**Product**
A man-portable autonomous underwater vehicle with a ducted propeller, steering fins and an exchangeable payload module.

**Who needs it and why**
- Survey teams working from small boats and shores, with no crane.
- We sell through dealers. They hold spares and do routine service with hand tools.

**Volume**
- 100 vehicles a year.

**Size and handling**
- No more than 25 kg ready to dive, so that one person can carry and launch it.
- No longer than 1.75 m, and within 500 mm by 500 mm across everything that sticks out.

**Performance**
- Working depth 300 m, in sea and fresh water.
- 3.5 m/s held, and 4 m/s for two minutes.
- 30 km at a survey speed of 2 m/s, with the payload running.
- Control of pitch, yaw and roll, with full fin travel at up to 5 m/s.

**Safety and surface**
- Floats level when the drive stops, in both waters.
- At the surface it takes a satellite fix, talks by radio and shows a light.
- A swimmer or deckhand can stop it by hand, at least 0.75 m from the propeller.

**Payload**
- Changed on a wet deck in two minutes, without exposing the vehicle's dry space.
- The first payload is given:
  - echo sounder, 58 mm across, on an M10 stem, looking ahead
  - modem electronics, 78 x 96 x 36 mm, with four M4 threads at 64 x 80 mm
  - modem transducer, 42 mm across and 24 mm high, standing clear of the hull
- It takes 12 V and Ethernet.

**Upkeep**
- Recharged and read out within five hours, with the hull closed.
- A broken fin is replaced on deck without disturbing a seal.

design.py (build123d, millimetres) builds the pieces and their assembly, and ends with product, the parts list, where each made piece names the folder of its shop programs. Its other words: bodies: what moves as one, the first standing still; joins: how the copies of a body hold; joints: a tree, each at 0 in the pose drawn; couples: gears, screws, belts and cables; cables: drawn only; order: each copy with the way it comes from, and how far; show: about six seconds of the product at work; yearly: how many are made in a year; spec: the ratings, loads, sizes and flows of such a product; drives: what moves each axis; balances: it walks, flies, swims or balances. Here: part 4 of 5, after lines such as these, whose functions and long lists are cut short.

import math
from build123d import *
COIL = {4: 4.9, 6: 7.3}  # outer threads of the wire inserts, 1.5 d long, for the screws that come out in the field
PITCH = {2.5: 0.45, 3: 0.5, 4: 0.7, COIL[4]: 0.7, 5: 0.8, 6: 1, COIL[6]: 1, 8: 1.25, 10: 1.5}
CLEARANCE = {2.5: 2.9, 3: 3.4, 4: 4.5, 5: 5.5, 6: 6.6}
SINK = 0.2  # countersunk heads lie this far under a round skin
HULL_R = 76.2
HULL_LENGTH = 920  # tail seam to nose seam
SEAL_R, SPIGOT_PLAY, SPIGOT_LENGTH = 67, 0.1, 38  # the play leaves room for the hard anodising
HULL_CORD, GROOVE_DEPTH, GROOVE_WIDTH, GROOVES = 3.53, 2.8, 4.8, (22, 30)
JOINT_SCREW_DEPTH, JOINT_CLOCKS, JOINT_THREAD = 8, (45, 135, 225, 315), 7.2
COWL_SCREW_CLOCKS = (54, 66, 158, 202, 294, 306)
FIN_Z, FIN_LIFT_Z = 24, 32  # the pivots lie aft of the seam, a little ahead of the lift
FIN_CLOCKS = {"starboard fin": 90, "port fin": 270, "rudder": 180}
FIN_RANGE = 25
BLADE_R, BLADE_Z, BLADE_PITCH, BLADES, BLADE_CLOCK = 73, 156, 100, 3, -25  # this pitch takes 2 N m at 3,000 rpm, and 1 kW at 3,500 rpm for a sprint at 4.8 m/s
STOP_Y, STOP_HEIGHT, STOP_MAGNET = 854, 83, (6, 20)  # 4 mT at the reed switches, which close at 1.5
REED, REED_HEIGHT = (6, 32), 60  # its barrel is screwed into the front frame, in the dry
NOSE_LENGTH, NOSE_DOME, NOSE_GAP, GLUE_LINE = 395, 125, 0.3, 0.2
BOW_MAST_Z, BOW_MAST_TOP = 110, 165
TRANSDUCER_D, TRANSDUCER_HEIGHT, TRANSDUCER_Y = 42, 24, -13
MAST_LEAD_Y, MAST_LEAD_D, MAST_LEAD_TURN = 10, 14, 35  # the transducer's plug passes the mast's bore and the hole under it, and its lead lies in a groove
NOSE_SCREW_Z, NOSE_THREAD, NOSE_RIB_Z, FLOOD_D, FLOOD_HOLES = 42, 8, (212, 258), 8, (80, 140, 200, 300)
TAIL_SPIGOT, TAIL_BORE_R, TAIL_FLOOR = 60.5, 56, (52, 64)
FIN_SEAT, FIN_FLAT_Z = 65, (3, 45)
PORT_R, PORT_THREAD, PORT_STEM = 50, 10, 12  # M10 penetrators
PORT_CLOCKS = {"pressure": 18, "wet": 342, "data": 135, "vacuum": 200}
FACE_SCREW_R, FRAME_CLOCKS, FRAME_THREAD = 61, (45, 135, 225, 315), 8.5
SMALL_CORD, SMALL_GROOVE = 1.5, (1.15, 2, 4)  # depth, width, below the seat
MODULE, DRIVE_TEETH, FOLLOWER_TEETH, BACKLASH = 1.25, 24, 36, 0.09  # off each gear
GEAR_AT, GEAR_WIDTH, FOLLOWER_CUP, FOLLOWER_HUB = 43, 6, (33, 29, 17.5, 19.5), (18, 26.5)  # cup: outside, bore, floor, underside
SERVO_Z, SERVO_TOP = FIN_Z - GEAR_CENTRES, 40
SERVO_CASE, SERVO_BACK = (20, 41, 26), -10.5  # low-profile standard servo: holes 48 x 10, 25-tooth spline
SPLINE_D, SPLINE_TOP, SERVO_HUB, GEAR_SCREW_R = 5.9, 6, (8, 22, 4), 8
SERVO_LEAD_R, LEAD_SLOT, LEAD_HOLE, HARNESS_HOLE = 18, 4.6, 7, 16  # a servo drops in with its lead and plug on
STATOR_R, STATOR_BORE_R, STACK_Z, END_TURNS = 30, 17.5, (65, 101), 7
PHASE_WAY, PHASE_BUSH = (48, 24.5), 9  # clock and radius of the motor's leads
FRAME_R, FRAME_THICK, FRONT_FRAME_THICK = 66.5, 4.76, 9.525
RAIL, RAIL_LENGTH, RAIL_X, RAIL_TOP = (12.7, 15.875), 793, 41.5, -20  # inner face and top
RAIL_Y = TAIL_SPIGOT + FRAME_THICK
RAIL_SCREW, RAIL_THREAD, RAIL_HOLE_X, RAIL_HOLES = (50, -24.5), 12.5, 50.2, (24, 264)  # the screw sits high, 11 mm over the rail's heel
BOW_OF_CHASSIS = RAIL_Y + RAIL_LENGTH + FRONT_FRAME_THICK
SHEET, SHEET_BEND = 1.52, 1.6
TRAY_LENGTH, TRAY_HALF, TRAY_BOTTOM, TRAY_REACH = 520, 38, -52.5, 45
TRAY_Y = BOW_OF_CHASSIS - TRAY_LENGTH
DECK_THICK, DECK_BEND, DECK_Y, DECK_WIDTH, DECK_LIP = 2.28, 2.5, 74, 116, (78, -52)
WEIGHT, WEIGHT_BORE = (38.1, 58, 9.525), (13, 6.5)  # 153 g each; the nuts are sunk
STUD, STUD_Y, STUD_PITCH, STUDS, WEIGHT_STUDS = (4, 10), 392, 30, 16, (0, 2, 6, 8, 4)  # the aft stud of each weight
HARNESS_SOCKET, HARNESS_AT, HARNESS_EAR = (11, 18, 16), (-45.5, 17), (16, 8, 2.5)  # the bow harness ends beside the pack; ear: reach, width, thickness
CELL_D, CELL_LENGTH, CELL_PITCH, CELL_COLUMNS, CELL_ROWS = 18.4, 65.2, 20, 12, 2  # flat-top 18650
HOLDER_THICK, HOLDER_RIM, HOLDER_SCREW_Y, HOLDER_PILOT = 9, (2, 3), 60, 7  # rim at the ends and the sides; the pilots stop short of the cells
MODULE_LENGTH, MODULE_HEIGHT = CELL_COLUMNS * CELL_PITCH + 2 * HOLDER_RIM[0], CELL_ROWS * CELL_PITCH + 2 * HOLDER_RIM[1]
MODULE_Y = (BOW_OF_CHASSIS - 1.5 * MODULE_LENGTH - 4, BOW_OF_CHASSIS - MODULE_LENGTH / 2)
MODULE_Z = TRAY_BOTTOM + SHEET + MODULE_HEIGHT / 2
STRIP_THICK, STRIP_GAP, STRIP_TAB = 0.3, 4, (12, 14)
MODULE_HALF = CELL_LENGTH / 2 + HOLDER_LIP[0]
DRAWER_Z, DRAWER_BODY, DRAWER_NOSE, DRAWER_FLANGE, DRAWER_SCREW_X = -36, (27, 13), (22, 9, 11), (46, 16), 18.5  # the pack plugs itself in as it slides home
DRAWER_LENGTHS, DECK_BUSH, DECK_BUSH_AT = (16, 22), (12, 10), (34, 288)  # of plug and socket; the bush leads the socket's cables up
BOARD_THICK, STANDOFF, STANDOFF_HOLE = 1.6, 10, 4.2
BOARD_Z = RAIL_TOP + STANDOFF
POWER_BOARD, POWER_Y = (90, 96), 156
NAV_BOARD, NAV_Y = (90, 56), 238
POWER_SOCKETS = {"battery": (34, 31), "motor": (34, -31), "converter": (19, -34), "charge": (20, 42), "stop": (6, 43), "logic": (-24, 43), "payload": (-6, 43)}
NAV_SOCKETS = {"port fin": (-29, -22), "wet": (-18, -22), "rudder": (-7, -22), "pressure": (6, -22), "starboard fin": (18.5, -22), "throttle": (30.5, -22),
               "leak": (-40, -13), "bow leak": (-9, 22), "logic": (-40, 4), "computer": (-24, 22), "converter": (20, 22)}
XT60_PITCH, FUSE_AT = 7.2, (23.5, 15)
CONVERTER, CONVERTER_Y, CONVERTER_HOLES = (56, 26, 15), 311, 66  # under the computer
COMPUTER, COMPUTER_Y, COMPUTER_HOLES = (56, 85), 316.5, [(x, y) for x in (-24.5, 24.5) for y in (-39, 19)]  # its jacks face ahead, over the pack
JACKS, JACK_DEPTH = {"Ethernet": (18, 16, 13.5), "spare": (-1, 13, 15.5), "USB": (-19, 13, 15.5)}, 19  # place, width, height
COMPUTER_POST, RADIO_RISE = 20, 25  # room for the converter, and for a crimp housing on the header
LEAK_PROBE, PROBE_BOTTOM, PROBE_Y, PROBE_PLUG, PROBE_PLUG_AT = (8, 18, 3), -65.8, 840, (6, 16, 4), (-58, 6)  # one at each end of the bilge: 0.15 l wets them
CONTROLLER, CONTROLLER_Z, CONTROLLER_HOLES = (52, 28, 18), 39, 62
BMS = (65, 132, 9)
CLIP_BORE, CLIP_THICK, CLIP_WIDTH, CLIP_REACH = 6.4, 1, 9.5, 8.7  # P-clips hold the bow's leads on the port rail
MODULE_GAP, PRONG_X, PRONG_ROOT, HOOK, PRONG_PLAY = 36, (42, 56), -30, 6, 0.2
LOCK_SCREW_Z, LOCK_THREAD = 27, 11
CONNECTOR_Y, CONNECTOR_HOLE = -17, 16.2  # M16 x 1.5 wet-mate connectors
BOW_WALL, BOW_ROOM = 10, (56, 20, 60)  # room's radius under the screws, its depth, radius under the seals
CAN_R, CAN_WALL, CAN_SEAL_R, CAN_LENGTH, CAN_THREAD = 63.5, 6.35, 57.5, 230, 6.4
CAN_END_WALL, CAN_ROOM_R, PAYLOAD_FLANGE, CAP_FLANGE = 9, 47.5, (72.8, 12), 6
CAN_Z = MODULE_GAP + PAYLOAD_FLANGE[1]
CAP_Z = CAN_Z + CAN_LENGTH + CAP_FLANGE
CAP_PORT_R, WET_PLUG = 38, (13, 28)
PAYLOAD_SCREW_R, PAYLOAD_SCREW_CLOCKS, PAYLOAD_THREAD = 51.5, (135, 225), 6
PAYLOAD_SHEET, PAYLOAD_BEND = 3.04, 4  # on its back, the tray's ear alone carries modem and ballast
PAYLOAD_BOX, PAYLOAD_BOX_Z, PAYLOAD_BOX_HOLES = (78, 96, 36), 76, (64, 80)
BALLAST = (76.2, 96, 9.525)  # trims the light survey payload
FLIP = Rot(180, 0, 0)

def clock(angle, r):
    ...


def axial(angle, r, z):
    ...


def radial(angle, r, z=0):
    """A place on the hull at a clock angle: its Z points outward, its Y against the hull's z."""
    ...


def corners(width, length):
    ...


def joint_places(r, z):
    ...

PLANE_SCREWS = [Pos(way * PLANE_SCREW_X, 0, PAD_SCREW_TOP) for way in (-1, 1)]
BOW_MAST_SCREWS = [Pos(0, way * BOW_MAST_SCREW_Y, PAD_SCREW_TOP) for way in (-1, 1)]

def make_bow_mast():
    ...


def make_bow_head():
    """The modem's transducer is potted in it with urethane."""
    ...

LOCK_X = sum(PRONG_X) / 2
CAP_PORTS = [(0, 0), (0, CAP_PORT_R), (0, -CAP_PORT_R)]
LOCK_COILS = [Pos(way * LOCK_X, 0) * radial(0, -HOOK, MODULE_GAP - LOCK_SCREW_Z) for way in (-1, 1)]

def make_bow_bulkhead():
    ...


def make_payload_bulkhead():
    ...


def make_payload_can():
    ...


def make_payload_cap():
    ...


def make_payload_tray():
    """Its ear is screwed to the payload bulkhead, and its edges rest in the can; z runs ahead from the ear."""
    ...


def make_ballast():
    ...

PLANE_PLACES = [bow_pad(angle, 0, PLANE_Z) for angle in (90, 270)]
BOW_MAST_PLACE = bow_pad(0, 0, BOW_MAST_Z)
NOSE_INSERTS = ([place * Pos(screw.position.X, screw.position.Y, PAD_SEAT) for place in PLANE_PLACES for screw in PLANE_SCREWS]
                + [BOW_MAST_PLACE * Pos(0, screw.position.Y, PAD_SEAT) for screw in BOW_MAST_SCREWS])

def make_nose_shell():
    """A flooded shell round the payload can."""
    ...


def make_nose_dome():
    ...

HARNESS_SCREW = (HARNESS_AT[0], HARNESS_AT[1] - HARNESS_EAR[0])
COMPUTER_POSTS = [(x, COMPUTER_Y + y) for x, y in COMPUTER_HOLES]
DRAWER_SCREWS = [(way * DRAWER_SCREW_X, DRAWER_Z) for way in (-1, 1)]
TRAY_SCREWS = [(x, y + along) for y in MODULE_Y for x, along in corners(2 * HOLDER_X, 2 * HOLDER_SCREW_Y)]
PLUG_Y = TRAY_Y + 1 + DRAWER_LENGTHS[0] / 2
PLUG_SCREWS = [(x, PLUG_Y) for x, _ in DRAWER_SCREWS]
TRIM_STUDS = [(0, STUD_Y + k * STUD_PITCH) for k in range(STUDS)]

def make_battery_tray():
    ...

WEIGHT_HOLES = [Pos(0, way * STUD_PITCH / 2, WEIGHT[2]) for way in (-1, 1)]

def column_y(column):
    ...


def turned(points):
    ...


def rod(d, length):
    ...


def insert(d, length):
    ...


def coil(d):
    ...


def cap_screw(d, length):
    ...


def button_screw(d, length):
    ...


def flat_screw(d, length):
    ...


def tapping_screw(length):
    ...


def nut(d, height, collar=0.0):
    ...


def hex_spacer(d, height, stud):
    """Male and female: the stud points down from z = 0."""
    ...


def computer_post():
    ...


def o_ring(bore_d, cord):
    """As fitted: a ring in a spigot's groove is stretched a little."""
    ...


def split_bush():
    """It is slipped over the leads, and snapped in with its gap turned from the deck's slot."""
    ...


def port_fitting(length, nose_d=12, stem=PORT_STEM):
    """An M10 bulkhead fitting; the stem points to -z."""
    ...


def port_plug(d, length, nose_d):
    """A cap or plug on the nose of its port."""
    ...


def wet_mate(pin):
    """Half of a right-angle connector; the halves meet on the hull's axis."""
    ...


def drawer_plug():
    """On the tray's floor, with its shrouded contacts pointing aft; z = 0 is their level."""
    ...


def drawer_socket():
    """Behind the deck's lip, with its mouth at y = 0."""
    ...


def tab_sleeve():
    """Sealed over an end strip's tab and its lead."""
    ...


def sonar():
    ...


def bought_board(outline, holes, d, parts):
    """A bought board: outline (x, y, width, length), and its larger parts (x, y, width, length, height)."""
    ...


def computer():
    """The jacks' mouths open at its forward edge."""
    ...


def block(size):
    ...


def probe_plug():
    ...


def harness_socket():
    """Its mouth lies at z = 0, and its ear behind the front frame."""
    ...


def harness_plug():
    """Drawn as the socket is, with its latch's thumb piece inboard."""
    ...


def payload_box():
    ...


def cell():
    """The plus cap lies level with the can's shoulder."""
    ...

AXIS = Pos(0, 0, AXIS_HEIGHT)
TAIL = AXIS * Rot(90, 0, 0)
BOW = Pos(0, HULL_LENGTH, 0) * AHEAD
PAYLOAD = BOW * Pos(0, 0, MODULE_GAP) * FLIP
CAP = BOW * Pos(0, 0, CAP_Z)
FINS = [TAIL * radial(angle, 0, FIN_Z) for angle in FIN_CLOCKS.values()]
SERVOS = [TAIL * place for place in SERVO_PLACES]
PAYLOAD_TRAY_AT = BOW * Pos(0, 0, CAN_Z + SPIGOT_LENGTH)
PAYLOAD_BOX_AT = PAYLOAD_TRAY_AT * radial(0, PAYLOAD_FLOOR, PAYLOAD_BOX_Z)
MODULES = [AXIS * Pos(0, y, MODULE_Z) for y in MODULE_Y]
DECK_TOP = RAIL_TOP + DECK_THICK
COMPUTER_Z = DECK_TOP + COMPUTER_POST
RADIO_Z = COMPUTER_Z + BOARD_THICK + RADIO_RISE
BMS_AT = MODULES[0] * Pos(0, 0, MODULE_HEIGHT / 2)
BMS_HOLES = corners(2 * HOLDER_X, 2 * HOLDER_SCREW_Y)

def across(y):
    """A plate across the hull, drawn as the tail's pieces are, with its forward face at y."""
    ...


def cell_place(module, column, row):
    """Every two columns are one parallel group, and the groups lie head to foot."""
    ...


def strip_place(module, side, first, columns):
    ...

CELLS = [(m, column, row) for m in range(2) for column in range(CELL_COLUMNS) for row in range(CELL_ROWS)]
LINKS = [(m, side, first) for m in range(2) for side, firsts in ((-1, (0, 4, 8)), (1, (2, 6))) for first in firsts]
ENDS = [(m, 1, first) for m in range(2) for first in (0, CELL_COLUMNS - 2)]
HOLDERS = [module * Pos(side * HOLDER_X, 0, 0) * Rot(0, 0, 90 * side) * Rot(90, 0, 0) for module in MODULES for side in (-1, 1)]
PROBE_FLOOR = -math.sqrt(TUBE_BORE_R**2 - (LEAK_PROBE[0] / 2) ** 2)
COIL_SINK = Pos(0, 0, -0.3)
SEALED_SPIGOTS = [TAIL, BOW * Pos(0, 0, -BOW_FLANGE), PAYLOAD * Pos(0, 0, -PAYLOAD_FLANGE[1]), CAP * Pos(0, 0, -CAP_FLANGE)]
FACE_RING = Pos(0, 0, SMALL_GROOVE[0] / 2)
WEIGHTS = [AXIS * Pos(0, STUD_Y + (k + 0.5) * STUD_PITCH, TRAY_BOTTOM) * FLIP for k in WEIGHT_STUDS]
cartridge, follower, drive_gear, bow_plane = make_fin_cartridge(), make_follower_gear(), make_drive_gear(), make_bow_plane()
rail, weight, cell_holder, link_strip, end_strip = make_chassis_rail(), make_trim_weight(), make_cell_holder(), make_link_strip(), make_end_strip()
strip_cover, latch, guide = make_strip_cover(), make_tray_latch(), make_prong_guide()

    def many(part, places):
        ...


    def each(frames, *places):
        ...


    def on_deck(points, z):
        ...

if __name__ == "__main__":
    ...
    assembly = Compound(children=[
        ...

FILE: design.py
        *many(computer_post(), on_deck(COMPUTER_POSTS, DECK_TOP)),  # Computer post
        AXIS * Pos(0, COMPUTER_Y, COMPUTER_Z) * computer(),  # Computer-1
        *many(hex_spacer(2.5, RADIO_RISE, 5), on_deck(COMPUTER_POSTS, COMPUTER_Z + BOARD_THICK)),  # Radio post
        AXIS * Pos(0, COMPUTER_Y, RADIO_Z) * bought_board((0, -10, 56, 65), COMPUTER_HOLES, 2.75, [(8, -22, 22, 17, 2.4), (4, 4, 30, 22, 3.5), (-12, -22, 7, 7, 9)]),  # Radio board-1
        *many(button_screw(2.5, 6), on_deck(COMPUTER_POSTS, RADIO_Z + BOARD_THICK) + [place * FLIP for place in on_deck(COMPUTER_POSTS, RAIL_TOP)]),  # Computer screw
        *many(block(LEAK_PROBE), [across(RAIL_Y) * Pos(0, PROBE_BOTTOM + LEAK_PROBE[0] / 2) * FLIP * Rot(0, 0, 90), AXIS * Pos(0, PROBE_Y, PROBE_FLOOR)]),  # Leak probe
        across(BOW_OF_CHASSIS) * Pos(*PROBE_PLUG_AT) * FLIP * probe_plug(),  # Probe plug-1
        across(BOW_OF_CHASSIS + PROBE_PLUG[2]) * Pos(*PROBE_PLUG_AT) * FLIP * button_screw(3, 12),  # Plug screw-1
        across(BOW_OF_CHASSIS) * Pos(*HARNESS_AT) * harness_socket(),  # Harness socket-1
        across(BOW_OF_CHASSIS) * Pos(*HARNESS_AT) * harness_plug(),  # Harness plug-1
        across(BOW_OF_CHASSIS) * Pos(*HARNESS_SCREW, FRONT_FRAME_THICK + HARNESS_EAR[2]) * button_screw(3, 10),  # Socket screw-1
        across(STOP_Y + REED[1] / 2) * Pos(0, REED_HEIGHT) * rod(*REED),  # Stop sensor-1
        AXIS * Pos(*DECK_BUSH_AT, DECK_TOP) * FLIP * split_bush(),  # Deck bush-1
        AXIS * Pos(0, TRAY_Y, DRAWER_Z) * drawer_socket(),  # Battery socket-1
        AXIS * Pos(0, PLUG_Y, DRAWER_Z) * drawer_plug(),  # Battery plug-1
        *many(button_screw(3, 6), [across(TRAY_Y) * Pos(*p) * FLIP for p in DRAWER_SCREWS] + [place * FLIP for place in on_deck(PLUG_SCREWS, TRAY_BOTTOM)]),  # Drawer screw
        # battery
        AXIS * Pos(0, TRAY_Y, 0) * make_battery_tray(),  # Battery tray-1
        *many(rod(*STUD), [place * FLIP for place in on_deck(TRIM_STUDS, TRAY_BOTTOM + SHEET)]),  # Trim stud
        *many(weight, WEIGHTS),  # Trim weight
        *many(nut(4, 3.2, 1.8), [place * Pos(0, 0, -WEIGHT_BORE[1]) for place in each(WEIGHTS, *WEIGHT_HOLES)]),  # Trim nut
        *many(cell_holder, HOLDERS),  # Cell holder
        *many(strip_cover, each(HOLDERS, Pos(0, 0, HOLDER_THICK / 2))),  # Strip cover
        *many(cell(), [cell_place(MODULES[m], column, row) for m, column, row in CELLS]),  # Cell
        *many(link_strip, [strip_place(MODULES[m], side, first, 4) for m, side, first in LINKS]),  # Link strip
        *many(end_strip, [strip_place(MODULES[m], side, first, 2) for m, side, first in ENDS]),  # End strip
        *many(tab_sleeve(), [strip_place(MODULES[m], side, first, 2) for m, side, first in ENDS]),  # Tab sleeve
        BMS_AT * bought_board((0, 0, *BMS[:2]), BMS_HOLES, CLEARANCE[3], [(0, 0, 44, 100, BMS[2] - BOARD_THICK)]),  # Battery manager-1
        *many(tapping_screw(8), [place * FLIP for place in on_deck(TRAY_SCREWS, TRAY_BOTTOM)] + [BMS_AT * Pos(x, y, BOARD_THICK) for x, y in BMS_HOLES]),  # Battery screw
        # bow
        BOW * make_bow_bulkhead(),  # Bow bulkhead-1
        *many(guide, [BOW, PAYLOAD]),  # Prong guide
        BOW * Pos(0, CONNECTOR_Y) * wet_mate(False),  # Payload socket-1
        PAYLOAD * Pos(0, CONNECTOR_Y) * wet_mate(True),  # Payload plug-1
        *many(o_ring(17, SMALL_CORD), each([BOW, PAYLOAD], Pos(0, CONNECTOR_Y) * FACE_RING)),  # Connector seal
        *many(nut(16, 8), [BOW * Pos(0, CONNECTOR_Y, -BOW_WALL) * FLIP, PAYLOAD * Pos(0, CONNECTOR_Y, -CAN_END_WALL) * FLIP]),  # Connector nut
        *many(cap_screw(6, 45), [BOW * Pos(way * LOCK_X, 0) * radial(180, -PRONG_ROOT, LOCK_SCREW_Z) for way in (-1, 1)]),  # Lock screw
        *many(coil(6), [PAYLOAD * place * COIL_SINK for place in LOCK_COILS]),  # Lock insert
        # payload module
        PAYLOAD * make_payload_bulkhead(),  # Payload bulkhead-1
        BOW * Pos(0, 0, CAN_Z) * make_payload_can(),  # Payload can-1
        CAP * make_payload_cap(),  # Payload cap-1
        *many(o_ring(109, HULL_CORD), each(SEALED_SPIGOTS[2:], *[Pos(0, 0, -z - GROOVE_WIDTH / 2) for z in GROOVES])),  # Can seal
        *many(flat_screw(4, 10), [BOW * place for z in (JOINT_SCREW_DEPTH, CAN_LENGTH - JOINT_SCREW_DEPTH) for place in joint_places(CAN_R - SINK, CAN_Z + z)]),  # Can screw
        PAYLOAD_TRAY_AT * make_payload_tray(),  # Payload tray-1
        *many(button_screw(3, 8), [PAYLOAD_TRAY_AT * axial(a, PAYLOAD_SCREW_R, PAYLOAD_SHEET) for a in PAYLOAD_SCREW_CLOCKS]),  # Tray screw
        PAYLOAD_BOX_AT * payload_box(),  # Modem-1
        PAYLOAD_BOX_AT * Pos(0, 0, -PAYLOAD_SHEET) * make_ballast(),  # Ballast-1
        *many(button_screw(4, 20), [PAYLOAD_BOX_AT * Pos(x, y, -PAYLOAD_SHEET - BALLAST[2]) * FLIP for x, y in corners(*PAYLOAD_BOX_HOLES)]),  # Modem screw
        CAP * sonar(),  # Sonar-1
        CAP * Pos(*CAP_PORTS[1]) * port_fitting(16, 11),  # Penetrator-1
        CAP * Pos(*CAP_PORTS[1], 7) * port_plug(*WET_PLUG, 11),  # Transducer plug-1
        CAP * Pos(*CAP_PORTS[2]) * port_fitting(24, 14),  # Vacuum valve-2
        BOW * make_nose_shell(),  # Nose shell-1
        BOW * make_nose_dome(),  # Nose dome-1
        *many(flat_screw(3, 10), [BOW * place for place in joint_places(HULL_R - SINK, NOSE_SCREW_Z)]),  # Nose screw
        *many(insert(4, 6), [BOW * place for place in NOSE_INSERTS]),  # Nose insert
        *many(bow_plane, [BOW * place for place in PLANE_PLACES]),  # Bow plane
        BOW * BOW_MAST_PLACE * make_bow_mast(),  # Bow mast-1
        BOW * BOW_MAST_PLACE * make_bow_head(),  # Bow head-1
        BOW * BOW_MAST_PLACE * Pos(0, TRANSDUCER_Y, BOW_MAST_TOP) * turned([(0, 0), (TRANSDUCER_D / 2, 0), (TRANSDUCER_D / 2, TRANSDUCER_HEIGHT), (0, TRANSDUCER_HEIGHT)]),  # Transducer-1
        *many(flat_screw(4, 10), each([BOW * place for place in PLANE_PLACES], *PLANE_SCREWS) + each([BOW * BOW_MAST_PLACE], *BOW_MAST_SCREWS)),  # Pad screw
    ])


# ---------------------------------------------------------------- product
def copies(name, first, last=None):
    """Copies 1 to first, or first to last."""
    return [f"{name}-{k}" for k in (range(first, last + 1) if last else range(1, first + 1))]


def made(name, material, finish, **more):
    return {name: {"folder": name.lower().replace(" ", "_"), "material": material, "finish": finish, **more}}


def standard(size):
    return {"bought": size, "material": "stainless steel 316", "finish": "stainless steel"}


def unit(name, material, finish, grams, **more):
    return {"bought": name, "material": material, "finish": finish, "grams": grams, **more}


def seal(size):
    return {"bought": size, "material": "rubber NBR", "finish": "black rubber"}


def thread(male, d, start, end, pitch=None):
    return {"male": male, "d": d, "pitch": pitch or PITCH[d], "from": list(start), "to": list(end)}


def wire_insert(d, grams):
    return unit(f"wire thread insert M{d} x {1.5 * d:g}", STAINLESS, "stainless steel", grams, threads=[thread(male, size, (0, 0, 0), (0, 0, -1.5 * d)) for male, size in ((True, COIL[d]), (False, d))])


def point(place):
    return [round(v, 3) for v in place.position]


def outward(angle):
    x, z = clock(angle, 1)
    return [round(x, 6), 0, round(z, 6)]


ALUMINIUM, BENT, STAINLESS, GEAR_STEEL = "aluminium 6061-T6", "aluminium 5052-H32", "stainless steel 316", "alloy steel 42CrMo4"
YELLOW, DARK, PALE, GREY = "#f2e030 plastic", "#2b2e2b plastic", "#d8dcd0 plastic", "aluminium"
PORT_MALE = [thread(True, PORT_THREAD, (0, 0, 0), (0, 0, -PORT_STEM))]
CONNECTOR_MALE = [thread(True, 16, (0, 0, -2), (0, 0, -21), 1.5)]
SERVO_NAME = "low-profile digital servo 7.4 V 2.3 A, 2 N m, 400 deg/s"
MOTOR_NAME = "frameless brushless motor 60 x 50, 44 V 1000 W, 2 N m, peak 3 N m"
BEARING_NAME = "sealed angular contact ball bearing 7200 B, 10 x 30 x 9"
FIN_BEARING_NAME = "shielded deep-groove ball bearing 61901, 12 x 24 x 6"
SEAL_NAME = "balanced mechanical face seal 10 mm, carbon on ceramic, NBR, 40 bar"
DATA_NAME = "capped wet-mate data and charging port M10 with O-ring, 8 poles, 60 V 5 A; the cap loops two poles"
PENETRATOR_NAME = "wet-mate bulkhead connector M10 with O-ring, and its plug, 3 poles"
DRAWER_NAME = "blind-mate drawer connector, 2 poles, 60 V 50 A, floating 1 mm"
HARNESS_NAME = "keyed latching plug and panel socket, 8 poles, 60 V 5 A"
CONNECTOR_NAME = "right-angle wet-mate connector M16 x 1.5 with floating pin, 8 poles, 60 V 5 A"

PIECES = {
    **made("Hull tube", ALUMINIUM, GREY), **made("Joint ring", ALUMINIUM, GREY), **made("Handle", ALUMINIUM, GREY), **made("Handle saddle", ALUMINIUM, GREY),
    **made("Tail housing", ALUMINIUM, GREY), **made("Motor housing", ALUMINIUM, GREY), **made("End shield", ALUMINIUM, GREY), **made("Drive shaft", STAINLESS, "stainless steel"),
    **made("Propeller", ALUMINIUM, "#2b2e2b anodised"), **made("Spinner", "resin", YELLOW), **made("Duct", "resin", YELLOW),
    **made("Top cowl", "resin", YELLOW), **made("Starboard cowl", "resin", YELLOW), **made("Port cowl", "resin", YELLOW),
    **made("Side fin", "resin", YELLOW), **made("Rudder", "resin", YELLOW), **made("Fin spar", STAINLESS, "stainless steel"), **made("Fin shaft", STAINLESS, "stainless steel"),
    **made("Fin cartridge", ALUMINIUM, GREY),
    **made("Follower gear", "aluminium 7075-T6", GREY), **made("Drive gear", GEAR_STEEL, "blackened steel"),
    **made("Servo holder", "ASA", "orange plastic"), **made("Servo plate", BENT, GREY),
    **made("Tail mast", "resin", YELLOW), **made("Mast head", "resin", DARK), **made("Mast stem", STAINLESS, "stainless steel"), **made("Saddle washer", "resin", DARK),
    **made("Aft frame", BENT, GREY), **made("Front frame", "acetal (POM)", "white plastic"), **made("Chassis rail", ALUMINIUM, GREY), **made("Deck", BENT, GREY),
    **made("Battery tray", BENT, GREY), **made("Tray latch", BENT, GREY), **made("Trim weight", STAINLESS, "stainless steel"),
    **made("Cell holder", "PETG", "black plastic"), **made("Link strip", "steel DC01", "nickel"), **made("End strip", "steel DC01", "nickel"),
    **made("Power board", "FR4", "green plastic"), **made("Navigator board", "FR4", "green plastic"),
    **made("Bow bulkhead", ALUMINIUM, GREY), **made("Payload bulkhead", ALUMINIUM, GREY), **made("Payload can", ALUMINIUM, GREY), **made("Payload cap", ALUMINIUM, GREY),
    **made("Payload tray", BENT, GREY), **made("Ballast", "mild steel S235", "zinc steel"),
    **made("Nose shell", "resin", YELLOW), **made("Nose dome", "resin", YELLOW), **made("Bow plane", "resin", YELLOW), **made("Bow mast", "resin", DARK), **made("Bow head", "resin", DARK),
    **made("Seat ring", STAINLESS, "stainless steel"), **made("Prong guide", "resin", DARK), **made("Strip cover", "PETG", "black plastic"),
    **made("Stop key", "resin", PALE), **made("Key holder", "resin", PALE), **made("Pinger cradle", "resin", PALE),
    # screws in metal are set with threadlocker; wet ones that come out in the field, and their inserts, with a PTFE jointing paste
    "Joint screw": standard("ISO10642 M4x14"), "Handle screw": standard("ISO10642 M5x16"), "Shield screw": standard("ISO4762 M3x8"),
    "Seal clip": standard("DIN6799 8"), "Drive pin": standard("ISO2338 4x20"), "Propeller washer": standard("ISO7089 M6"), "Propeller nut": standard("ISO7040 M6"),
    "Spinner screw": standard("ISO4762 M4x40"), "Duct screw": standard("ISO4762 M4x40"), "Cowl screw": standard("ISO7380 M3x8"),
    "Fin screw": standard("ISO4762 M3x16"), "Cartridge screw": standard("ISO10642 M3x8"), "Cross screw": standard("ISO4762 M3x12"),
    "Gear screw": standard("ISO10642 M3x10"), "Hub screw": standard("ISO7380 M3x12"), "Servo screw": standard("TAPPING 2.9x9.5"),
    "Plate screw": standard("ISO10642 M3x12"), "Holder screw": standard("ISO10642 M3x16"), "Holder nut": standard("ISO10511 M3"),
    "Mast nut": standard("ISO4035 M10"), "Mast screw": standard("ISO7380 M3x10"), "Frame screw": standard("ISO4762 M4x12"), "Rail screw": standard("ISO10642 M4x16"),
    "Trim stud": {"bought": "STUD M4x10"}, "Trim nut": standard("ISO10511 M4"), "Socket screw": standard("ISO7380 M3x10"),
    "Deck screw": standard("ISO7380 M4x10"), "Latch screw": standard("ISO7380 M4x14"),
    "Standoff": {"bought": f"STANDOFF M3x{STANDOFF}"}, "Board screw": standard("ISO7380 M3x6"), "Computer screw": standard("ISO7380 M2.5x6"), "Clip screw": standard("ISO7380 M4x10"),
    "Controller screw": standard("ISO7380 M3x6"), "Converter screw": standard("ISO7380 M3x10"), "Converter nut": standard("ISO10511 M3"),
    "Battery screw": standard("TAPPING 2.9x8"), "Connector nut": standard("ISO4035 M16x1.5"), "Lock screw": standard("ISO4762 M6x45"), "Can screw": standard("ISO10642 M4x10"),
    "Tray screw": standard("ISO7380 M3x8"), "Modem screw": standard("ISO7380 M4x20"), "Nose screw": standard("ISO10642 M3x10"), "Pad screw": standard("ISO10642 M4x10"),
    "Arch screw": standard("ISO7380 M4x20"), "Rail pin": standard("ISO2338 3x10"), "Ring pin": standard("ISO2338 2x10"),
    "Mesh shim": unit("laminated shim washer 3.2 x 7 x 1, peels in layers of 0.05", STAINLESS, "stainless steel", 0.1),
    "Anode screw": standard("ISO7380 M4x16"), "Drawer screw": standard("ISO7380 M3x6"), "Plug screw": standard("ISO7380 M3x12"), "Key magnet": {"bought": "MAGNET 6x20"},
    "Joint insert": wire_insert(4, 0.3), "Lock insert": wire_insert(6, 0.9), "Anode": unit("zinc anode 18 x 10, 4.5 mm hole", "zinc", "zinc steel", 17),
    "Fin bearing inner": unit(FIN_BEARING_NAME, "bearing steel 100Cr6", "steel", 4.5), "Fin bearing outer": unit(FIN_BEARING_NAME, "bearing steel 100Cr6", "steel", 6.5),
    "Bore ring": unit("spiral retaining ring for a 24 mm bore", "stainless spring steel 301", "stainless steel", 1.4),
    "Nose insert": {"bought": "INSERT M4x6"},
    "Cell": unit("flat-top lithium-ion cell 18650 in a nickel-plated steel can, 3.6 V 3.5 Ah 10 A", "steel DC01", "nickel", 48),
    "Hull seal": seal("ORING 126.59x3.53"), "Can seal": seal("ORING 107.54x3.53"), "Motor seal": seal("ORING 72x2"), "Cartridge seal": seal("ORING 26x1.5"), "Stem seal": seal("ORING 11.5x1.5"),
    "Shaft seal": seal("X-ring 12.42 x 1.78, NBR 70"), "Ring seal": seal("ORING 133.02x2.62"), "Key ring": seal("ORING 7.5x1.5"),
    "Port seal": seal("ORING 11x1.5"), "Connector seal": seal("ORING 17x1.5"), "Lead bush": unit("nylon snap bush for a 9 mm hole, grommet", "PA6", "black plastic", 0.3),
    "Deck bush": unit("split nylon snap bush for a 12 mm hole, grommet", "PA6", "black plastic", 0.3), "Tab sleeve": unit("soft insulating sleeve for a 12 mm tab", "PVC", "black plastic", 0.6),
    "Lip seal": unit("spring-energised PTFE rotary seal 10 x 16 x 4, 100 bar", "PTFE", "black plastic", 1),
    "Stator": unit(MOTOR_NAME, "copper", "copper", 520), "Rotor": unit(MOTOR_NAME, "steel C45", "steel", 210),
    "Bearing inner": unit(BEARING_NAME, "bearing steel 100Cr6", "steel", 9), "Bearing outer": unit(BEARING_NAME, "bearing steel 100Cr6", "steel", 21),
    "Wave spring": unit("wave spring 29.5 x 23, free height 4, 120 N at 2", "stainless spring steel 301", "stainless steel", 2),
    "Seal seat": unit(SEAL_NAME, "ceramic", "white plastic", 5), "Seal head": unit(SEAL_NAME, STAINLESS, "stainless steel", 11),
    "Seal cup": seal(SEAL_NAME), "Seal bellows": seal(SEAL_NAME),
    "Servo": unit(SERVO_NAME, "PA6-GF30", "black plastic", 54),
    "Servo output": unit(SERVO_NAME, "steel C45", "steel", 2, threads=[thread(False, 3, (0, 0, SPLINE_TOP), (0, 0, 0))]),
    "Servo hub": unit("25-tooth servo hub, 22 mm", ALUMINIUM, "red paint", 5, threads=[thread(False, 3, (way * GEAR_SCREW_R, 0, GEAR_WIDTH), (way * GEAR_SCREW_R, 0, GEAR_WIDTH + SERVO_HUB[2])) for way in (-1, 1)]),
    "Pressure sensor": unit("pressure and temperature sensor M10 with O-ring, 40 bar, 3.3 V", STAINLESS, "red paint", 16, threads=PORT_MALE),
    "Wet sensor": unit("wet sensor M10 with O-ring, 3.3 V", STAINLESS, "red paint", 15, threads=PORT_MALE),
    "Data port": unit(DATA_NAME, STAINLESS, "stainless steel", 20, threads=PORT_MALE), "Port cap": unit(DATA_NAME, "PA6-GF30", "black plastic", 10),
    "Vacuum valve": unit("vacuum port and relief valve M10 with O-ring", STAINLESS, "stainless steel", 24, threads=PORT_MALE),
    "Penetrator": unit(PENETRATOR_NAME, STAINLESS, "red paint", 16, threads=PORT_MALE), "Transducer plug": unit(PENETRATOR_NAME, "PA6-GF30", "black plastic", 5),
    "Stop sensor": unit("magnetic stop switch M6 x 32, two normally open reeds in series, 100 V 0.5 A", "PA6-GF30", "black plastic", 3, threads=[thread(True, REED[0], (0, 0, 0), (0, 0, REED[1]))]),

    "Battery plug": unit(DRAWER_NAME, "PBT-GF30", "black plastic", 24, threads=[thread(False, 3, *[(x, 0, TRAY_BOTTOM + SHEET - DRAWER_Z + z) for z in (0, 6)]) for x, _ in DRAWER_SCREWS]),
    "Battery socket": unit(DRAWER_NAME, "PBT-GF30", "black plastic", 20, threads=[thread(False, 3, *[(x, -DECK_THICK - y, 0) for y in (0, 6)]) for x, _ in DRAWER_SCREWS]),
    "Compass": unit("three-axis compass module 14 x 14, I2C, 3.3 V", "FR4", "blue plastic", 1), "Probe plug": unit("two-pole latching plug and socket with a fixing hole", "PA6", "white plastic", 0.5),
    "Harness socket": unit(HARNESS_NAME, "PA6", "black plastic", 4), "Harness plug": unit(HARNESS_NAME, "PA6", "black plastic", 3),
    "Payload socket": unit(CONNECTOR_NAME, "PA6-GF30", "black plastic", 55, threads=CONNECTOR_MALE), "Payload plug": unit(CONNECTOR_NAME, "PA6-GF30", "black plastic", 55, threads=CONNECTOR_MALE),
    "Antenna": unit("GNSS and Wi-Fi antenna module with strobe driver, 5 V 0.1 W", "ceramic", "beige plastic", 30), "Strobe": unit("potted LED strobe 5 V 0.5 W", "PC", "#4a524c plastic", 4),
    "Pinger": unit("self-contained acoustic tracking pinger 16 x 90", "PVC", "#d8d060 plastic", 34), "Cable tie": unit("cable tie 4.6 x 1.2", "PA6", "white plastic", 1),
    "Cable clip": unit("nylon P-clip for 6.4 mm, M4 hole", "PA6", "black plastic", 0.6),
    "Motor controller": unit("sensorless brushless motor controller 60 V 40 A", ALUMINIUM, "black paint", 70),
    "Servo converter": unit("DC-DC converter 60 V to 7.4 V 10 A", ALUMINIUM, "blue paint", 50),
    "Computer": unit("single-board computer 85 x 56, 5 V 6 W", "FR4", "green plastic", 46), "Radio board": unit("GNSS receiver and radio board 65 x 56, 5 V 1 W", "FR4", "blue plastic", 25),
    "Computer post": unit(f"hex spacer M2.5 x {COMPUTER_POST}, female", "brass C360", "brass", 2.8, threads=[thread(False, 2.5, (0, 0, 0), (0, 0, COMPUTER_POST))]),
    "Radio post": unit(f"hex spacer M2.5 x {RADIO_RISE}, male and female", "brass C360", "brass", 4.3, threads=[thread(True, 2.5, (0, 0, 0), (0, 0, -5)), thread(False, 2.5, (0, 0, RADIO_RISE), (0, 0, RADIO_RISE - 7))]),
    "Leak probe": unit("self-adhesive leak probe 3.3 V", "FR4", "blue plastic", 1),
    "Battery manager": unit("battery management and protection board 12S 40 A with thermistor and 50 A fuse", "FR4", "blue plastic", 110),
    "Modem": unit("acoustic modem and sonar electronics 12 V 8 W", ALUMINIUM, "black paint", 420, threads=[thread(False, 4, (x, y, 0), (x, y, 12)) for x, y in corners(*PAYLOAD_BOX_HOLES)]),
    "Sonar": unit("forward echo sounder 58 mm, M10 stem with O-ring, 12 V 2 W, 300 m", "acetal (POM)", "black plastic", 290, threads=PORT_MALE),
    "Transducer": unit("acoustic modem transducer 42 x 24, 24 kHz", "ceramic", "black plastic", 70),
}

BODIES, JOINTS, COUPLES, DRIVES, JOINS = {"hull": []}, [], [], [], []
for k, (name, angle) in enumerate(FIN_CLOCKS.items(), 1):
    blade, servo = f"Side fin-{k}" if k < 3 else "Rudder-1", f"{name} servo"
    BODIES[name] = [blade] + [f"{piece}-{k}" for piece in ("Fin spar", "Fin screw", "Fin shaft", "Follower gear", "Cross screw")] + copies("Fin bearing inner", 2 * k - 1, 2 * k)
    BODIES[servo] = [f"{piece}-{k}" for piece in ("Servo output", "Servo hub", "Drive gear", "Hub screw")] + copies("Gear screw", 2 * k - 1, 2 * k)
    JOINTS += [{"name": name, "type": "hinge", "on": "hull", "moves": name, "at": point(FINS[k - 1] * Pos(0, 0, FIN_SEAT)), "axis": outward(angle), "range": [-FIN_RANGE, FIN_RANGE]},
               {"name": servo, "type": "hinge", "on": "hull", "moves": servo, "at": point(SERVOS[k - 1]), "axis": outward(angle)}]
    COUPLES.append({"follows": servo, "drive": name, "ratio": -FOLLOWER_TEETH / DRIVE_TEETH, "between": [f"Drive gear-{k}", f"Follower gear-{k}"]})
    DRIVES.append({"joint": name, "by": [f"Servo-{k}", f"Servo output-{k}"], "rated": 1.5, "peak": 2.8, "speed": 260})
    JOINS.append([f"Fin spar-{k}", blade, "glue"])
BODIES["propeller"] = (["Drive shaft-1", "Rotor-1", "Seal head-1", "Seal bellows-1", "Seal clip-1", "Drive pin-1", "Propeller-1", "Propeller washer-1", "Propeller nut-1", "Spinner-1"]
                       + copies("Bearing inner", 2) + copies("Spinner screw", 2))
JOINTS.append({"name": "propeller", "type": "hinge", "on": "hull", "moves": "propeller", "at": point(TAIL * Pos(0, 0, BLADE_Z)), "axis": [0, 1, 0]})
DRIVES.append({"joint": "propeller", "by": ["Stator-1", "Rotor-1"], "rated": 2, "peak": 3, "speed": 3500 * 6})


def cells_under(module, first, columns):
    return [f"Cell-{k}" for k, (m, column, _) in enumerate(CELLS, 1) if m == module and first <= column < first + columns]


JOINS += [
    *[[saddle, "Hull tube-1", "weld"] for saddle in copies("Handle saddle", 2)],  # TIG, before ageing and anodising
    *[[name, "Hull tube-1", "glue"] for name in copies("Joint ring", 2)],  # epoxy; the sea presses the shoulders home
    *[[f"Ring pin-{k}", f"Joint ring-{k}", "glue"] for k in (1, 2)],
    ["Key holder-1", "Hull tube-1", "glue"], ["Pinger cradle-1", "Hull tube-1", "glue"], ["Key magnet-1", "Stop key-1", "glue"],
    *[["Key ring-1", name, "press"] for name in ("Stop key-1", "Key holder-1")],  # the squeezed O-ring lets the key go at a finger's pull of about 10 N
    ["Lip seal-1", "Motor housing-1", "press"], ["Deck bush-1", "Deck-1", "snap"],
    ["Prong guide-1", "Bow bulkhead-1", "glue"], ["Prong guide-2", "Payload bulkhead-1", "glue"],
    *[[f"Rail pin-{k}", f"Chassis rail-{1 + k % 2}", "press"] for k in range(1, 5)],
    *[[tie, held, "tie"] for tie in copies("Cable tie", 2) for held in ("Pinger cradle-1", "Pinger-1")],
    ["Stator-1", "Motor housing-1", "glue"], ["Seal cup-1", "Motor housing-1", "press"], ["Lead bush-1", "End shield-1", "snap"],
    *[[name, "Drive shaft-1", "press"] for name in ("Rotor-1", "Seal bellows-1", "Drive pin-1", *copies("Bearing inner", 2))],
    ["Seal seat-1", "Seal cup-1", "press"], ["Seal head-1", "Seal bellows-1", "press"],
    *[[name, "Tail mast-1", "glue"] for name in ("Mast stem-1", "Mast head-1", "Antenna-1", "Compass-1", "Strobe-1")],  # head and cable bore are potted full of epoxy, which is not drawn
    *[[name, "Bow mast-1", "glue"] for name in ("Bow head-1", "Transducer-1")],  # potted in urethane, which is not drawn
    *[[name, "Nose shell-1", "glue"] for name in ("Nose dome-1", *copies("Nose insert", 6))],
    *[[name, "Deck-1", "press"] for name in copies("Standoff", 8)], *[[name, "Battery tray-1", "press"] for name in copies("Trim stud", STUDS)],  # self-clinching
    ["Leak probe-1", "Aft frame-1", "glue"], ["Leak probe-2", "Hull tube-1", "glue"],
    *[[f"{piece}-{k}", f"{base}-{k}", "glue"] for piece, base in (("Strip cover", "Cell holder"), ("Tab sleeve", "End strip")) for k in range(1, 5)],
    # resistance spot welds, with both electrodes on the strip, one each side of its slit
    *[[f"Link strip-{k}", name, "weld"] for k, (m, _, first) in enumerate(LINKS, 1) for name in cells_under(m, first, 4)],
    *[[f"End strip-{k}", name, "weld"] for k, (m, _, first) in enumerate(ENDS, 1) for name in cells_under(m, first, 2)],
]

FORE, AFT, ABOVE, BELOW, STARBOARD, PORT = [0, 1, 0], [0, -1, 0], [0, 0, 1], [0, 0, -1], [1, 0, 0], [-1, 0, 0]


def put(names, way=None, travel=30, **more):
    step = {"put": [names] if isinstance(names, str) else names, **more}
    return {**step, "from": way, "travel": travel} if way else step


def scaled(way, length):
    return [v * length for v in way]


def group(name, *steps):
    return {"group": name, "steps": list(steps)}


def round_about(name, angles, first=1):
    return [put(f"{name}-{k}", outward(angle)) for k, angle in enumerate(angles, first)]


def cartridge_steps(k, out):
    inside, bearing = scaled(out, -1), lambda n: [f"Fin bearing inner-{n}", f"Fin bearing outer-{n}"]
    return [group(f"cartridge {k}", put(f"Fin cartridge-{k}"), put(copies("Shaft seal", 2 * k - 1, 2 * k), out), put(bearing(2 * k), inside, 50), put(f"Fin shaft-{k}", inside, 110),
                  put(bearing(2 * k - 1), inside), put(f"Bore ring-{k}", in_place="wound"), put(f"Cartridge seal-{k}", inside, 45)),
            put(f"Follower gear-{k}", FORE, 130), put(f"@cartridge {k}", out, 60), put(copies("Cartridge screw", 2 * k - 1, 2 * k), out), put(f"Cross screw-{k}", FORE, 110)]


def servo_steps(k, out):
    inside = scaled(out, -1)
    return [group(f"gear {k}", put(f"Servo hub-{k}"), put(f"Drive gear-{k}", inside), put(copies("Gear screw", 2 * k - 1, 2 * k), inside)),
            put([f"Servo-{k}", f"Servo output-{k}"], out, 40), put(copies("Servo screw", 4 * k - 3, 4 * k), out), put(f"@gear {k}", out), put(f"Hub screw-{k}", out)]


def module_steps(m):
    strips = lambda side: [f"{name}-{k}" for name, places in (("Link strip", LINKS), ("End strip", ENDS)) for k, place in enumerate(places, 1) if place[:2] == (m, side)]
    return [group(f"module {m + 1}", put(f"Cell holder-{2 * m + 1}"), put(cells_under(m, 0, CELL_COLUMNS), STARBOARD, 80), put(f"Cell holder-{2 * m + 2}", STARBOARD),
                  put(strips(-1), PORT), put(strips(1), STARBOARD), put(f"Strip cover-{2 * m + 1}", PORT), put(f"Strip cover-{2 * m + 2}", STARBOARD),
                  put(copies("Tab sleeve", 2 * m + 1, 2 * m + 2), ABOVE)), put(f"@module {m + 1}", ABOVE, 60)]


def fin_steps(k, out):
    blade = BODIES[list(FIN_CLOCKS)[k - 1]][0]
    return [group(f"fin {k}", put(blade), put(f"Fin spar-{k}", FORE, 70)), put(f"@fin {k}", out, 70), put(f"Fin screw-{k}", FORE, 60)]


FIN_WAYS = [(k, outward(angle)) for k, angle in enumerate(FIN_CLOCKS.values(), 1)]
ORDER = [
    put("Tail housing-1"), *round_about("Joint insert", [-a for a in JOINT_CLOCKS]),
    group("motor", put("Motor housing-1"), put("Stator-1", FORE, 70), put(copies("Motor seal", 2), FORE), put("Wave spring-1", FORE, 80)),
    put("@motor", AFT, 40),
    group("rotor", put("Drive shaft-1"), put("Rotor-1", FORE, 70), put(["Bearing inner-1", "Bearing outer-1"], FORE), put(["Bearing inner-2", "Bearing outer-2"], AFT, 80)),
    put("@rotor", FORE, 260), put("End shield-1", FORE, 130), put("Lead bush-1", FORE, 130), put(copies("Shield screw", 9), FORE, 130),
    # with the shaft in both bearings, the seals go on heel first, over a thin fitting sleeve that covers thread, cross hole and groove
    put("Lip seal-1", AFT, 70), put("Seat ring-1", AFT, 70), put(["Seal cup-1", "Seal seat-1"], AFT, 70),
    put(["Seal head-1", "Seal bellows-1"], AFT, 60), put("Seal clip-1", PORT), put("Drive pin-1", STARBOARD),
    put(copies("Port seal", 4), AFT, 90), put(["Pressure sensor-1", "Wet sensor-1", "Data port-1", "Vacuum valve-1"], AFT, 90),
    put(copies("Anode", 2), AFT, 90), put(copies("Anode screw", 2), AFT, 90),
    group("mast", put("Tail mast-1"), put("Mast stem-1", BELOW), put(["Antenna-1", "Compass-1", "Strobe-1"], ABOVE), put("Mast head-1", ABOVE, 40), put("Stem seal-1", BELOW)),
    put("@mast", ABOVE, 40), put("Saddle washer-1", path=[scaled(BELOW, 14), scaled(FORE, 120)]), put("Mast nut-1", path=[scaled(BELOW, 14), scaled(FORE, 120)]), put("Mast screw-1", ABOVE),
    *[step for k, out in FIN_WAYS for step in cartridge_steps(k, out)],
    group("servo module", put("Servo holder-1"), put("Servo plate-1", FORE), put(copies("Holder screw", 3), FORE), put(copies("Holder nut", 3), AFT, 70),
          *[step for k, out in FIN_WAYS for step in servo_steps(k, out)]),
    put(copies("Mesh shim", 3), FORE), put("@servo module", FORE, 90), put(copies("Plate screw", 3), FORE),
    put(copies("Hull seal", 2), FORE, 70),
    group("deck", put("Deck-1"), put(copies("Standoff", 8), BELOW), put(["Power board-1", "Navigator board-1", "Servo converter-1", "Deck bush-1"], ABOVE),
          put("Battery socket-1", AFT), put(copies("Drawer screw", 2), FORE),
          put(copies("Board screw", 8) + copies("Converter screw", 2), ABOVE), put(copies("Converter nut", 2), BELOW), put(copies("Computer post", 4), ABOVE), put(copies("Computer screw", 5, 8), BELOW),
          put("Computer-1", ABOVE), put(copies("Radio post", 4), ABOVE), put("Radio board-1", ABOVE), put(copies("Computer screw", 4), ABOVE)),
    group("chassis", put("Aft frame-1"), put(["Motor controller-1", "Leak probe-1"], FORE), put(copies("Controller screw", 2), FORE),
          *[step for k in (1, 2) for step in (group(f"rail {k}", put(f"Chassis rail-{k}"), put(f"Rail pin-{3 - k}", AFT), put(f"Rail pin-{5 - k}", FORE)), put(f"@rail {k}", FORE))],
          put(copies("Rail screw", 2), AFT)),
    put("@chassis", FORE), *[put(f"Frame screw-{k}", path=[scaled(FORE, 20), scaled(outward(a), 40)]) for k, a in enumerate(FRAME_CLOCKS, 1)],
    put("@deck", path=[scaled(FORE, 20), scaled(ABOVE, 120)]), put(copies("Deck screw", 4), ABOVE), put("Front frame-1", FORE), put(copies("Arch screw", 2), FORE),
    put("Stop sensor-1", AFT, 50), put("Probe plug-1", FORE), put("Plug screw-1", FORE), put("Harness socket-1", AFT), put("Socket screw-1", AFT),
    put(copies("Cable clip", 2), ABOVE), put(copies("Clip screw", 2), ABOVE),
    group("tube", put("Hull tube-1"), put(copies("Handle saddle", 2), ABOVE), put("Leak probe-2", path=[scaled(ABOVE, 10), scaled(FORE, 80)]),
          *[step for k, out in ((1, AFT), (2, FORE)) for step in (group(f"ring {k}", put(f"Joint ring-{k}"), put([f"Ring pin-{k}", f"Ring seal-{k}"], scaled(out, -1), 60)), put(f"@ring {k}", out, 50))],
          put(["Key holder-1", "Pinger cradle-1"], ABOVE)),
    put("@tube", FORE, HULL_LENGTH), *round_about("Joint screw", [-a for a in JOINT_CLOCKS]),
    group("battery", put("Battery tray-1"), put(copies("Trim stud", STUDS), ABOVE), *module_steps(0), *module_steps(1), put("Battery plug-1", ABOVE, 40),
          put(copies("Battery screw", 8) + copies("Drawer screw", 3, 4), BELOW), put("Battery manager-1", ABOVE), put(copies("Battery screw", 9, 12), ABOVE),
          put(copies("Trim weight", len(WEIGHTS)), BELOW), put(copies("Trim nut", 2 * len(WEIGHTS)), BELOW)),
    put("@battery", FORE, 600), put(copies("Tray latch", 2), FORE, 60), put(copies("Latch screw", 2), FORE, 60),
    group("bow", put("Bow bulkhead-1"), *round_about("Joint insert", [180 + a for a in JOINT_CLOCKS], 5), put(["Prong guide-1", "Anode-3"], FORE, 50), put("Anode screw-3", FORE),
          put("Connector seal-1", FORE, 50), put("Payload socket-1", FORE, 50), put("Connector nut-1", AFT, 50), put(copies("Hull seal", 3, 4), AFT)),
    put("Harness plug-1", FORE, 80),  # the pigtail reaches it with the bulkhead held a hand's length off the hull
    put("@bow", FORE, 60), *round_about("Joint screw", [180 + a for a in JOINT_CLOCKS], 5),
    put("Duct-1", AFT, 140), put(copies("Duct screw", 3), AFT, 110), put("Port cap-1", AFT, 140),
    put("Top cowl-1", path=[scaled(ABOVE, 10), [0, -22, 52], scaled(AFT, 180)]), put("Starboard cowl-1", STARBOARD, 130), put("Port cowl-1", PORT, 130), *round_about("Cowl screw", COWL_SCREW_CLOCKS),
    put("Propeller-1", AFT, 70), put("Propeller washer-1", AFT), put("Propeller nut-1", AFT), put("Spinner-1", AFT), put(copies("Spinner screw", 2), AFT, 90),
    *[step for k, out in FIN_WAYS for step in fin_steps(k, out)],
    put("Handle-1", ABOVE, 50), put("Handle screw-1", [0, -1, 1]), put("Handle screw-2", [0, 1, 1]), put("Pinger-1", ABOVE), put(copies("Cable tie", 2), in_place="tied"),
    group("payload", put("Payload bulkhead-1"), put(copies("Lock insert", 2), BELOW, 80), put(["Prong guide-2", "Anode-4"], AFT, 50), put("Anode screw-4", AFT),
          put("Connector seal-2", AFT, 50), put("Payload plug-1", AFT, 50), put("Connector nut-2", FORE, 60), put(copies("Can seal", 2), FORE),
          put("Payload tray-1", FORE), put(copies("Tray screw", 2), FORE), put("Modem-1", ABOVE, 60), put("Ballast-1", BELOW, 60), put(copies("Modem screw", 4), BELOW, 70),
          put("Payload can-1", FORE, CAN_LENGTH), *round_about("Can screw", [-a for a in JOINT_CLOCKS]),
          group("cap", put("Payload cap-1"), put(copies("Port seal", 5, 7), FORE), put(["Penetrator-1", "Vacuum valve-2", "Anode-5"], FORE), put("Anode screw-5", FORE),
                put("Sonar-1", FORE), put(copies("Can seal", 3, 4), AFT)),
          put("@cap", FORE, 60), *round_about("Can screw", [-a for a in JOINT_CLOCKS], 5),
          group("bow mast", put("Bow mast-1"), put("Transducer-1", ABOVE), put("Bow head-1", ABOVE, 40)),  # the transducer's lead goes down the bore plug first
          group("nose", put("Nose shell-1"), put("Nose dome-1", FORE), put(copies("Nose insert", 2), PORT), put(copies("Nose insert", 3, 4), STARBOARD), put(copies("Nose insert", 5, 6), ABOVE),
                put("@bow mast", ABOVE), put(copies("Pad screw", 5, 6), ABOVE)),
          put("Transducer plug-1", FORE),  # it hangs out of the nose, which is held just ahead of the cap
          put("@nose", FORE, NOSE_LENGTH + 20), *round_about("Nose screw", [-a for a in JOINT_CLOCKS]),
          put("Bow plane-1", PORT), put(copies("Pad screw", 2), PORT), put("Bow plane-2", STARBOARD), put(copies("Pad screw", 3, 4), STARBOARD)),
    put("@payload", path=[scaled(ABOVE, 2 * HOOK + 1), scaled(FORE, 60)]), put(copies("Lock screw", 2), BELOW, 90),
    group("key", put("Stop key-1"), put(["Key magnet-1", "Key ring-1"], AFT, 40)), put("@key", FORE, 40),
]


def cable(d, finish, *bends):
    """Straight runs between corners (x, y, height over the hull's axis), joined by bends of a little over three diameters."""
    points = [Vector(p) + AXIS.position for p in bends]
    ways = [(b - a).normalized() for a, b in zip(points, points[1:])]
    through = [(points[0], ways[0])]
    for corner, before, after in zip(points[1:], ways, ways[1:]):
        radius, half = 3.2 * d, math.radians(before.get_angle(after)) / 2
        through += [(corner - before * radius * math.tan(half), before),
                    (corner + (after - before).normalized() * radius * (1 / math.cos(half) - 1), (before + after).normalized()),
                    (corner + after * radius * math.tan(half), after)]
    through.append((points[-1], ways[-1]))
    return {"d": d, "finish": f"{finish} rubber", "through": [["hull", [round(v, 3) for v in at], [round(v, 4) for v in way]] for at, way in through]}


def ribbon(*bends):
    """A servo's three cores, side by side."""
    return [cable(1.4, colour, *[(x + shift, y, height) for x, y, height in bends]) for colour, shift in (("brown", -1.5), ("red", 0), ("orange", 1.5))]


def section_at(angle, r, y):
    x, height = clock(angle, r)
    return x, y, height


def plug(sockets, board_y, name, height, along=0.0):
    """The corner above a board's socket, and the socket."""
    x, y = sockets[name]
    return [(x, board_y + y + along, z) for z in (height, BOARD_Z + BOARD_THICK)]


def to_power(name, height, along=0.0):
    return plug(POWER_SOCKETS, POWER_Y, name, height, along)


def to_navigator(name, height):
    return plug(NAV_SOCKETS, NAV_Y, name, height)


def signal_lane(name, y):
    return [(NAV_SOCKETS[name][0], y, SIGNAL_HEIGHT), *to_navigator(name, SIGNAL_HEIGHT)]


def port_lead(name, slot, y, aside=0.0):
    """From a port's stem to the middle, clear of the gears, and through the servo holder."""
    angle, station = PORT_CLOCKS[name], 2 * aside - FIN_Z
    return [section_at(angle, PORT_R + aside, -TAIL_FLOOR[0]), section_at(angle, PORT_R + aside, station), section_at(slot, 5.5, station), section_at(slot, 5.5, y)]


def servo_lead(name, y):
    return [section_at(FIN_CLOCKS[name], SERVO_LEAD_R, at) for at in (SERVO_BACK + SERVO_CASE[1] - SERVO_Z, y)]


def phase_lead(k):
    (x, height), (dx, dz) = clock(*PHASE_WAY), clock(120 * k, 1.8)
    x, height, end_x, y = x + dx, height + dz, (15, 19, 11)[k], (95, 99, 99)[k]
    return [(x, END_TURNS - STACK_Z[0], height), (x, y, height), (end_x, y, 47), (end_x, RAIL_Y + CONTROLLER[2], 47)]


def tab(module, end, height):
    """An end strip's tab, and the corner above it."""
    x, y = MODULE_HALF + STRIP_THICK / 2, MODULE_Y[module] + end * (CELL_COLUMNS / 2 - 1) * CELL_PITCH
    return [(x, y, z) for z in (STRIP_TOP + STRIP_TAB[1], height)]


def to_manager(x, along, height):
    return [(x, MODULE_Y[0] + along, z) for z in (height, MODULE_Z + MODULE_HEIGHT / 2 + BMS[2])]


def sense_lead(module, side, first):
    x, y = side * SENSE_X, MODULE_Y[module] + column_y(first + 1.5)
    end = (side * (13 - first), 46) if module else (side * 19, column_y(first + 1.5) / 3)
    return [(x, y, STRIP_TOP), (x, y, 10), *to_manager(*end, 10)]


def along_rail(x=0.0, z=0.0):
    """A lane in the clips on the port rail."""
    return CLIP_REACH - RAIL_HOLE_X + x, RAIL_TOP + CLIP_THICK + CLIP_BORE / 2 + 0.1 + z


def payload_lead(way):
    """Along the port rail, and up to the socket in the front frame."""
    (x, z), end_x, end_z, end_y = along_rail(z=1.55 * way), HARNESS_AT[0], HARNESS_AT[1] + 4 * way, BOW_OF_CHASSIS - HARNESS_SOCKET[2]
    return [(x, 430, 24 + 2 * way), (x, 490, z), (x, 800 - way, z), (end_x, 838, end_z), (end_x, end_y, end_z)]


def jack(name, ahead):
    """A jack's floor, and a corner beyond its plug."""
    x, _, height = JACKS[name]
    return [(x, COMPUTER_Y + COMPUTER[1] / 2 + y, COMPUTER_Z + BOARD_THICK + height / 2) for y in (-10, ahead)]


def battery_lead(way):
    """From the pack's socket, under the deck and up through its bush."""
    (x, y), height = DECK_BUSH_AT, 22 - 2.5 * way
    y -= 2.2 * way
    return [(-4 * way, TRAY_Y - DRAWER_LENGTHS[1], DRAWER_Z), (-4 * way, y, DRAWER_Z), (x, y, DRAWER_Z), (x, y, height), (x + 4, 225, height), *to_power("battery", height, way * XT60_PITCH / 2)]


def in_bow_mast(x, y, z):
    return tuple((BOW * BOW_MAST_PLACE * Pos(x, y, z)).position - AXIS.position)


SIGNAL_HEIGHT, PROBE_TOP = 30, PROBE_BOTTOM + LEAK_PROBE[0]
STRIP_TOP, SENSE_X = MODULE_Z + CELL_PITCH - STRIP_GAP / 2, MODULE_HALF + 0.65
CONVERTER_SIDE, CONTROLLER_SIDE, BMS_END = CONVERTER_Y - CONVERTER[1] / 2, CONTROLLER[0] / 2, MODULE_Y[0] - 50
SOCKET_END, PLUG_END, CAP_END = HULL_LENGTH - 21, HULL_LENGTH + MODULE_GAP + 21, HULL_LENGTH + CAP_Z
MODEM_ENDS = [HULL_LENGTH + CAN_Z + SPIGOT_LENGTH + PAYLOAD_BOX_Z + way * PAYLOAD_BOX[1] / 2 for way in (-1, 1)]
HEADER_X, HEADER_TOP = COMPUTER_HOLES[-1][0], COMPUTER_Z + BOARD_THICK + 8.5
GROOVE_END = clock(-MAST_LEAD_TURN, 42)

# Rails
#   44 V 35 A: 12S4P cells (600 Wh) > battery manager with its 50 A fuse > drawer connector > 40 A drive fuse > drive switch > shunt, on the power board; 5.3 mm2 leads in PTFE, XT60 plugs
#   44 V 4 A: 6.3 A fuse > main switch > the three converters, so that fins, computer, radio and strobe outlive the drive fuse
#     both switches lie in the plus; pack, charger and data line share one ground, so nothing on the data port can bridge them
#   7.4 V 10 A: servo converter, behind a 3.15 A fuse of its own, shared out on the navigator board
#   12 V 3 A: power board, for the payload      5 V 3 A: power board, for navigator, computer and radio      3.3 V 0.5 A: navigator board
# Drives, sensors and stop
#   propeller motor: motor controller, three 2.1 mm2 leads; its throttle comes from the navigator; sensorless, no brake
#     it holds 630 W and 4.1 m/s (2 N m, 17 A), and sprints for two minutes at 1 kW and 4.8 m/s (2.7 N m; 27 A, or 33 A from a pack at 36 V)
#     under 1 m/s it is kept to 0.4 N m, a third of the hull's righting moment; from there the side fins hold the roll
#   three fin servos (2.3 A at stall, with their own position sensors): navigator, a three-core lead each
#   pressure sensor, wet sensor and two leak probes: navigator, a lead each      gyroscopes and accelerometers: on the navigator
#   antenna, compass and strobe: radio board, through the mast's stem      data port: computer's USB, and the power board's charging input
#   stop key: its magnet holds both reeds of the stop sensor shut, and they hold both switches on; pulling it cuts every rail, and no contact is wet
#   arming: the drive switch also needs the loop in the data port's cap and the navigator's arming line, which rises only in the water on a mission;
#     so the propeller's drive is dead whenever the cap is off or the vehicle is on deck, while the computer runs on
#   modem, sonar and transducer: 12 V and Ethernet through the wet-mate connector
CABLES = [
    # battery
    cable(4, "red", *tab(0, 1, 18), *tab(1, -1, 18)[::-1]),
    cable(4, "black", *tab(0, -1, 19), *to_manager(17, -42, 19)),
    cable(4, "red", *tab(1, 1, 25), *to_manager(18, 34, 25)),
    *[cable(1.2, "white", *sense_lead(*link)) for link in LINKS],
    cable(1.2, "white", *[(SENSE_X, MODULE_Y[0] + column_y(CELL_COLUMNS - 2), z) for z in (STRIP_TOP, 10)], *to_manager(15, 46, 10)),
    *[cable(4, colour, (-4 * way, BMS_END, 0), (-4 * way, PLUG_Y, 0), (-4 * way, PLUG_Y, DRAWER_Z + DRAWER_BODY[1] / 2)) for colour, way in (("red", -1), ("black", 1))],
    *[cable(4, colour, *battery_lead(way)) for colour, way in (("red", -1), ("black", 1))],
    # propeller drive
    *[cable(4, colour, *to_power("motor", height, way * XT60_PITCH / 2)[::-1], (44, 77, height), (CONTROLLER_SIDE, 77, height)) for colour, height, way in (("red", 40, 1), ("black", 32, -1))],
    *[cable(3, colour, *phase_lead(k)) for k, colour in enumerate(("blue", "yellow", "green"))],
    cable(2.5, "white", (24, RAIL_Y + CONTROLLER[2], SIGNAL_HEIGHT), (24, 135, SIGNAL_HEIGHT), *signal_lane("throttle", 165)),
    # fins
    cable(3.5, "red", *to_power("converter", 20)[::-1], (24.5, 170, 20), (24.5, 225, 22), (13, 248, 24), (13, 270, 24), (13, 270, -10), (13, CONVERTER_SIDE, -10)),
    cable(3.5, "orange", (-3, CONVERTER_SIDE, -10), (-3, 270, -10), (-3, 270, 16), *to_navigator("converter", 16)),
    *ribbon(*servo_lead("starboard fin", 92), (13, 112, 22), *signal_lane("starboard fin", 150)),
    *ribbon(*servo_lead("port fin", 75), *signal_lane("port fin", 125)),
    *ribbon(*servo_lead("rudder", 65), (-7, 78, -10), (-7, 92, -10), *signal_lane("rudder", 130)),
    # sensors, stop and mast
    cable(3, "grey", *port_lead("pressure", 40, 75), *signal_lane("pressure", 120)),
    cable(3, "grey", *port_lead("wet", 325, 68), *signal_lane("wet", 112)),
    cable(3, "blue", *port_lead("data", 200, 72, -1.6), (-21, 100, 6), (-23.5, 135, 52), (-23.5, 240, 52), (-41, 290, 12), (-41, *jack("USB", 42)[1][1:]), *jack("USB", 42)[::-1]),
    cable(3, "red", *port_lead("data", 135, 72, 1.6), (6, 98, 12), *to_power("charge", 14)),
    cable(1.5, "red", (0, STOP_Y - REED[1] / 2, REED_HEIGHT), (0, 825, REED_HEIGHT), (-46, 810, 36), (*along_rail(-2.3)[:1], 780, along_rail()[1]), (along_rail(-2.3)[0], 360, along_rail()[1]),
          (-48, 340, 4), (-48, 270, 4), (-48, 245, 23), (-6, 234, 23), *to_power("stop", 23)),
    cable(1.5, "blue", (-6, RAIL_Y + 1.5, PROBE_TOP), (-6, RAIL_Y + 1.5, -36), (-37, RAIL_Y + 3, -28), (-37, RAIL_Y + 3, -12), (-50, 100, DECK_TOP + 1.5), (-50, 200, DECK_TOP + 1.5), (-50, 212, 6), *to_navigator("leak", 6)),
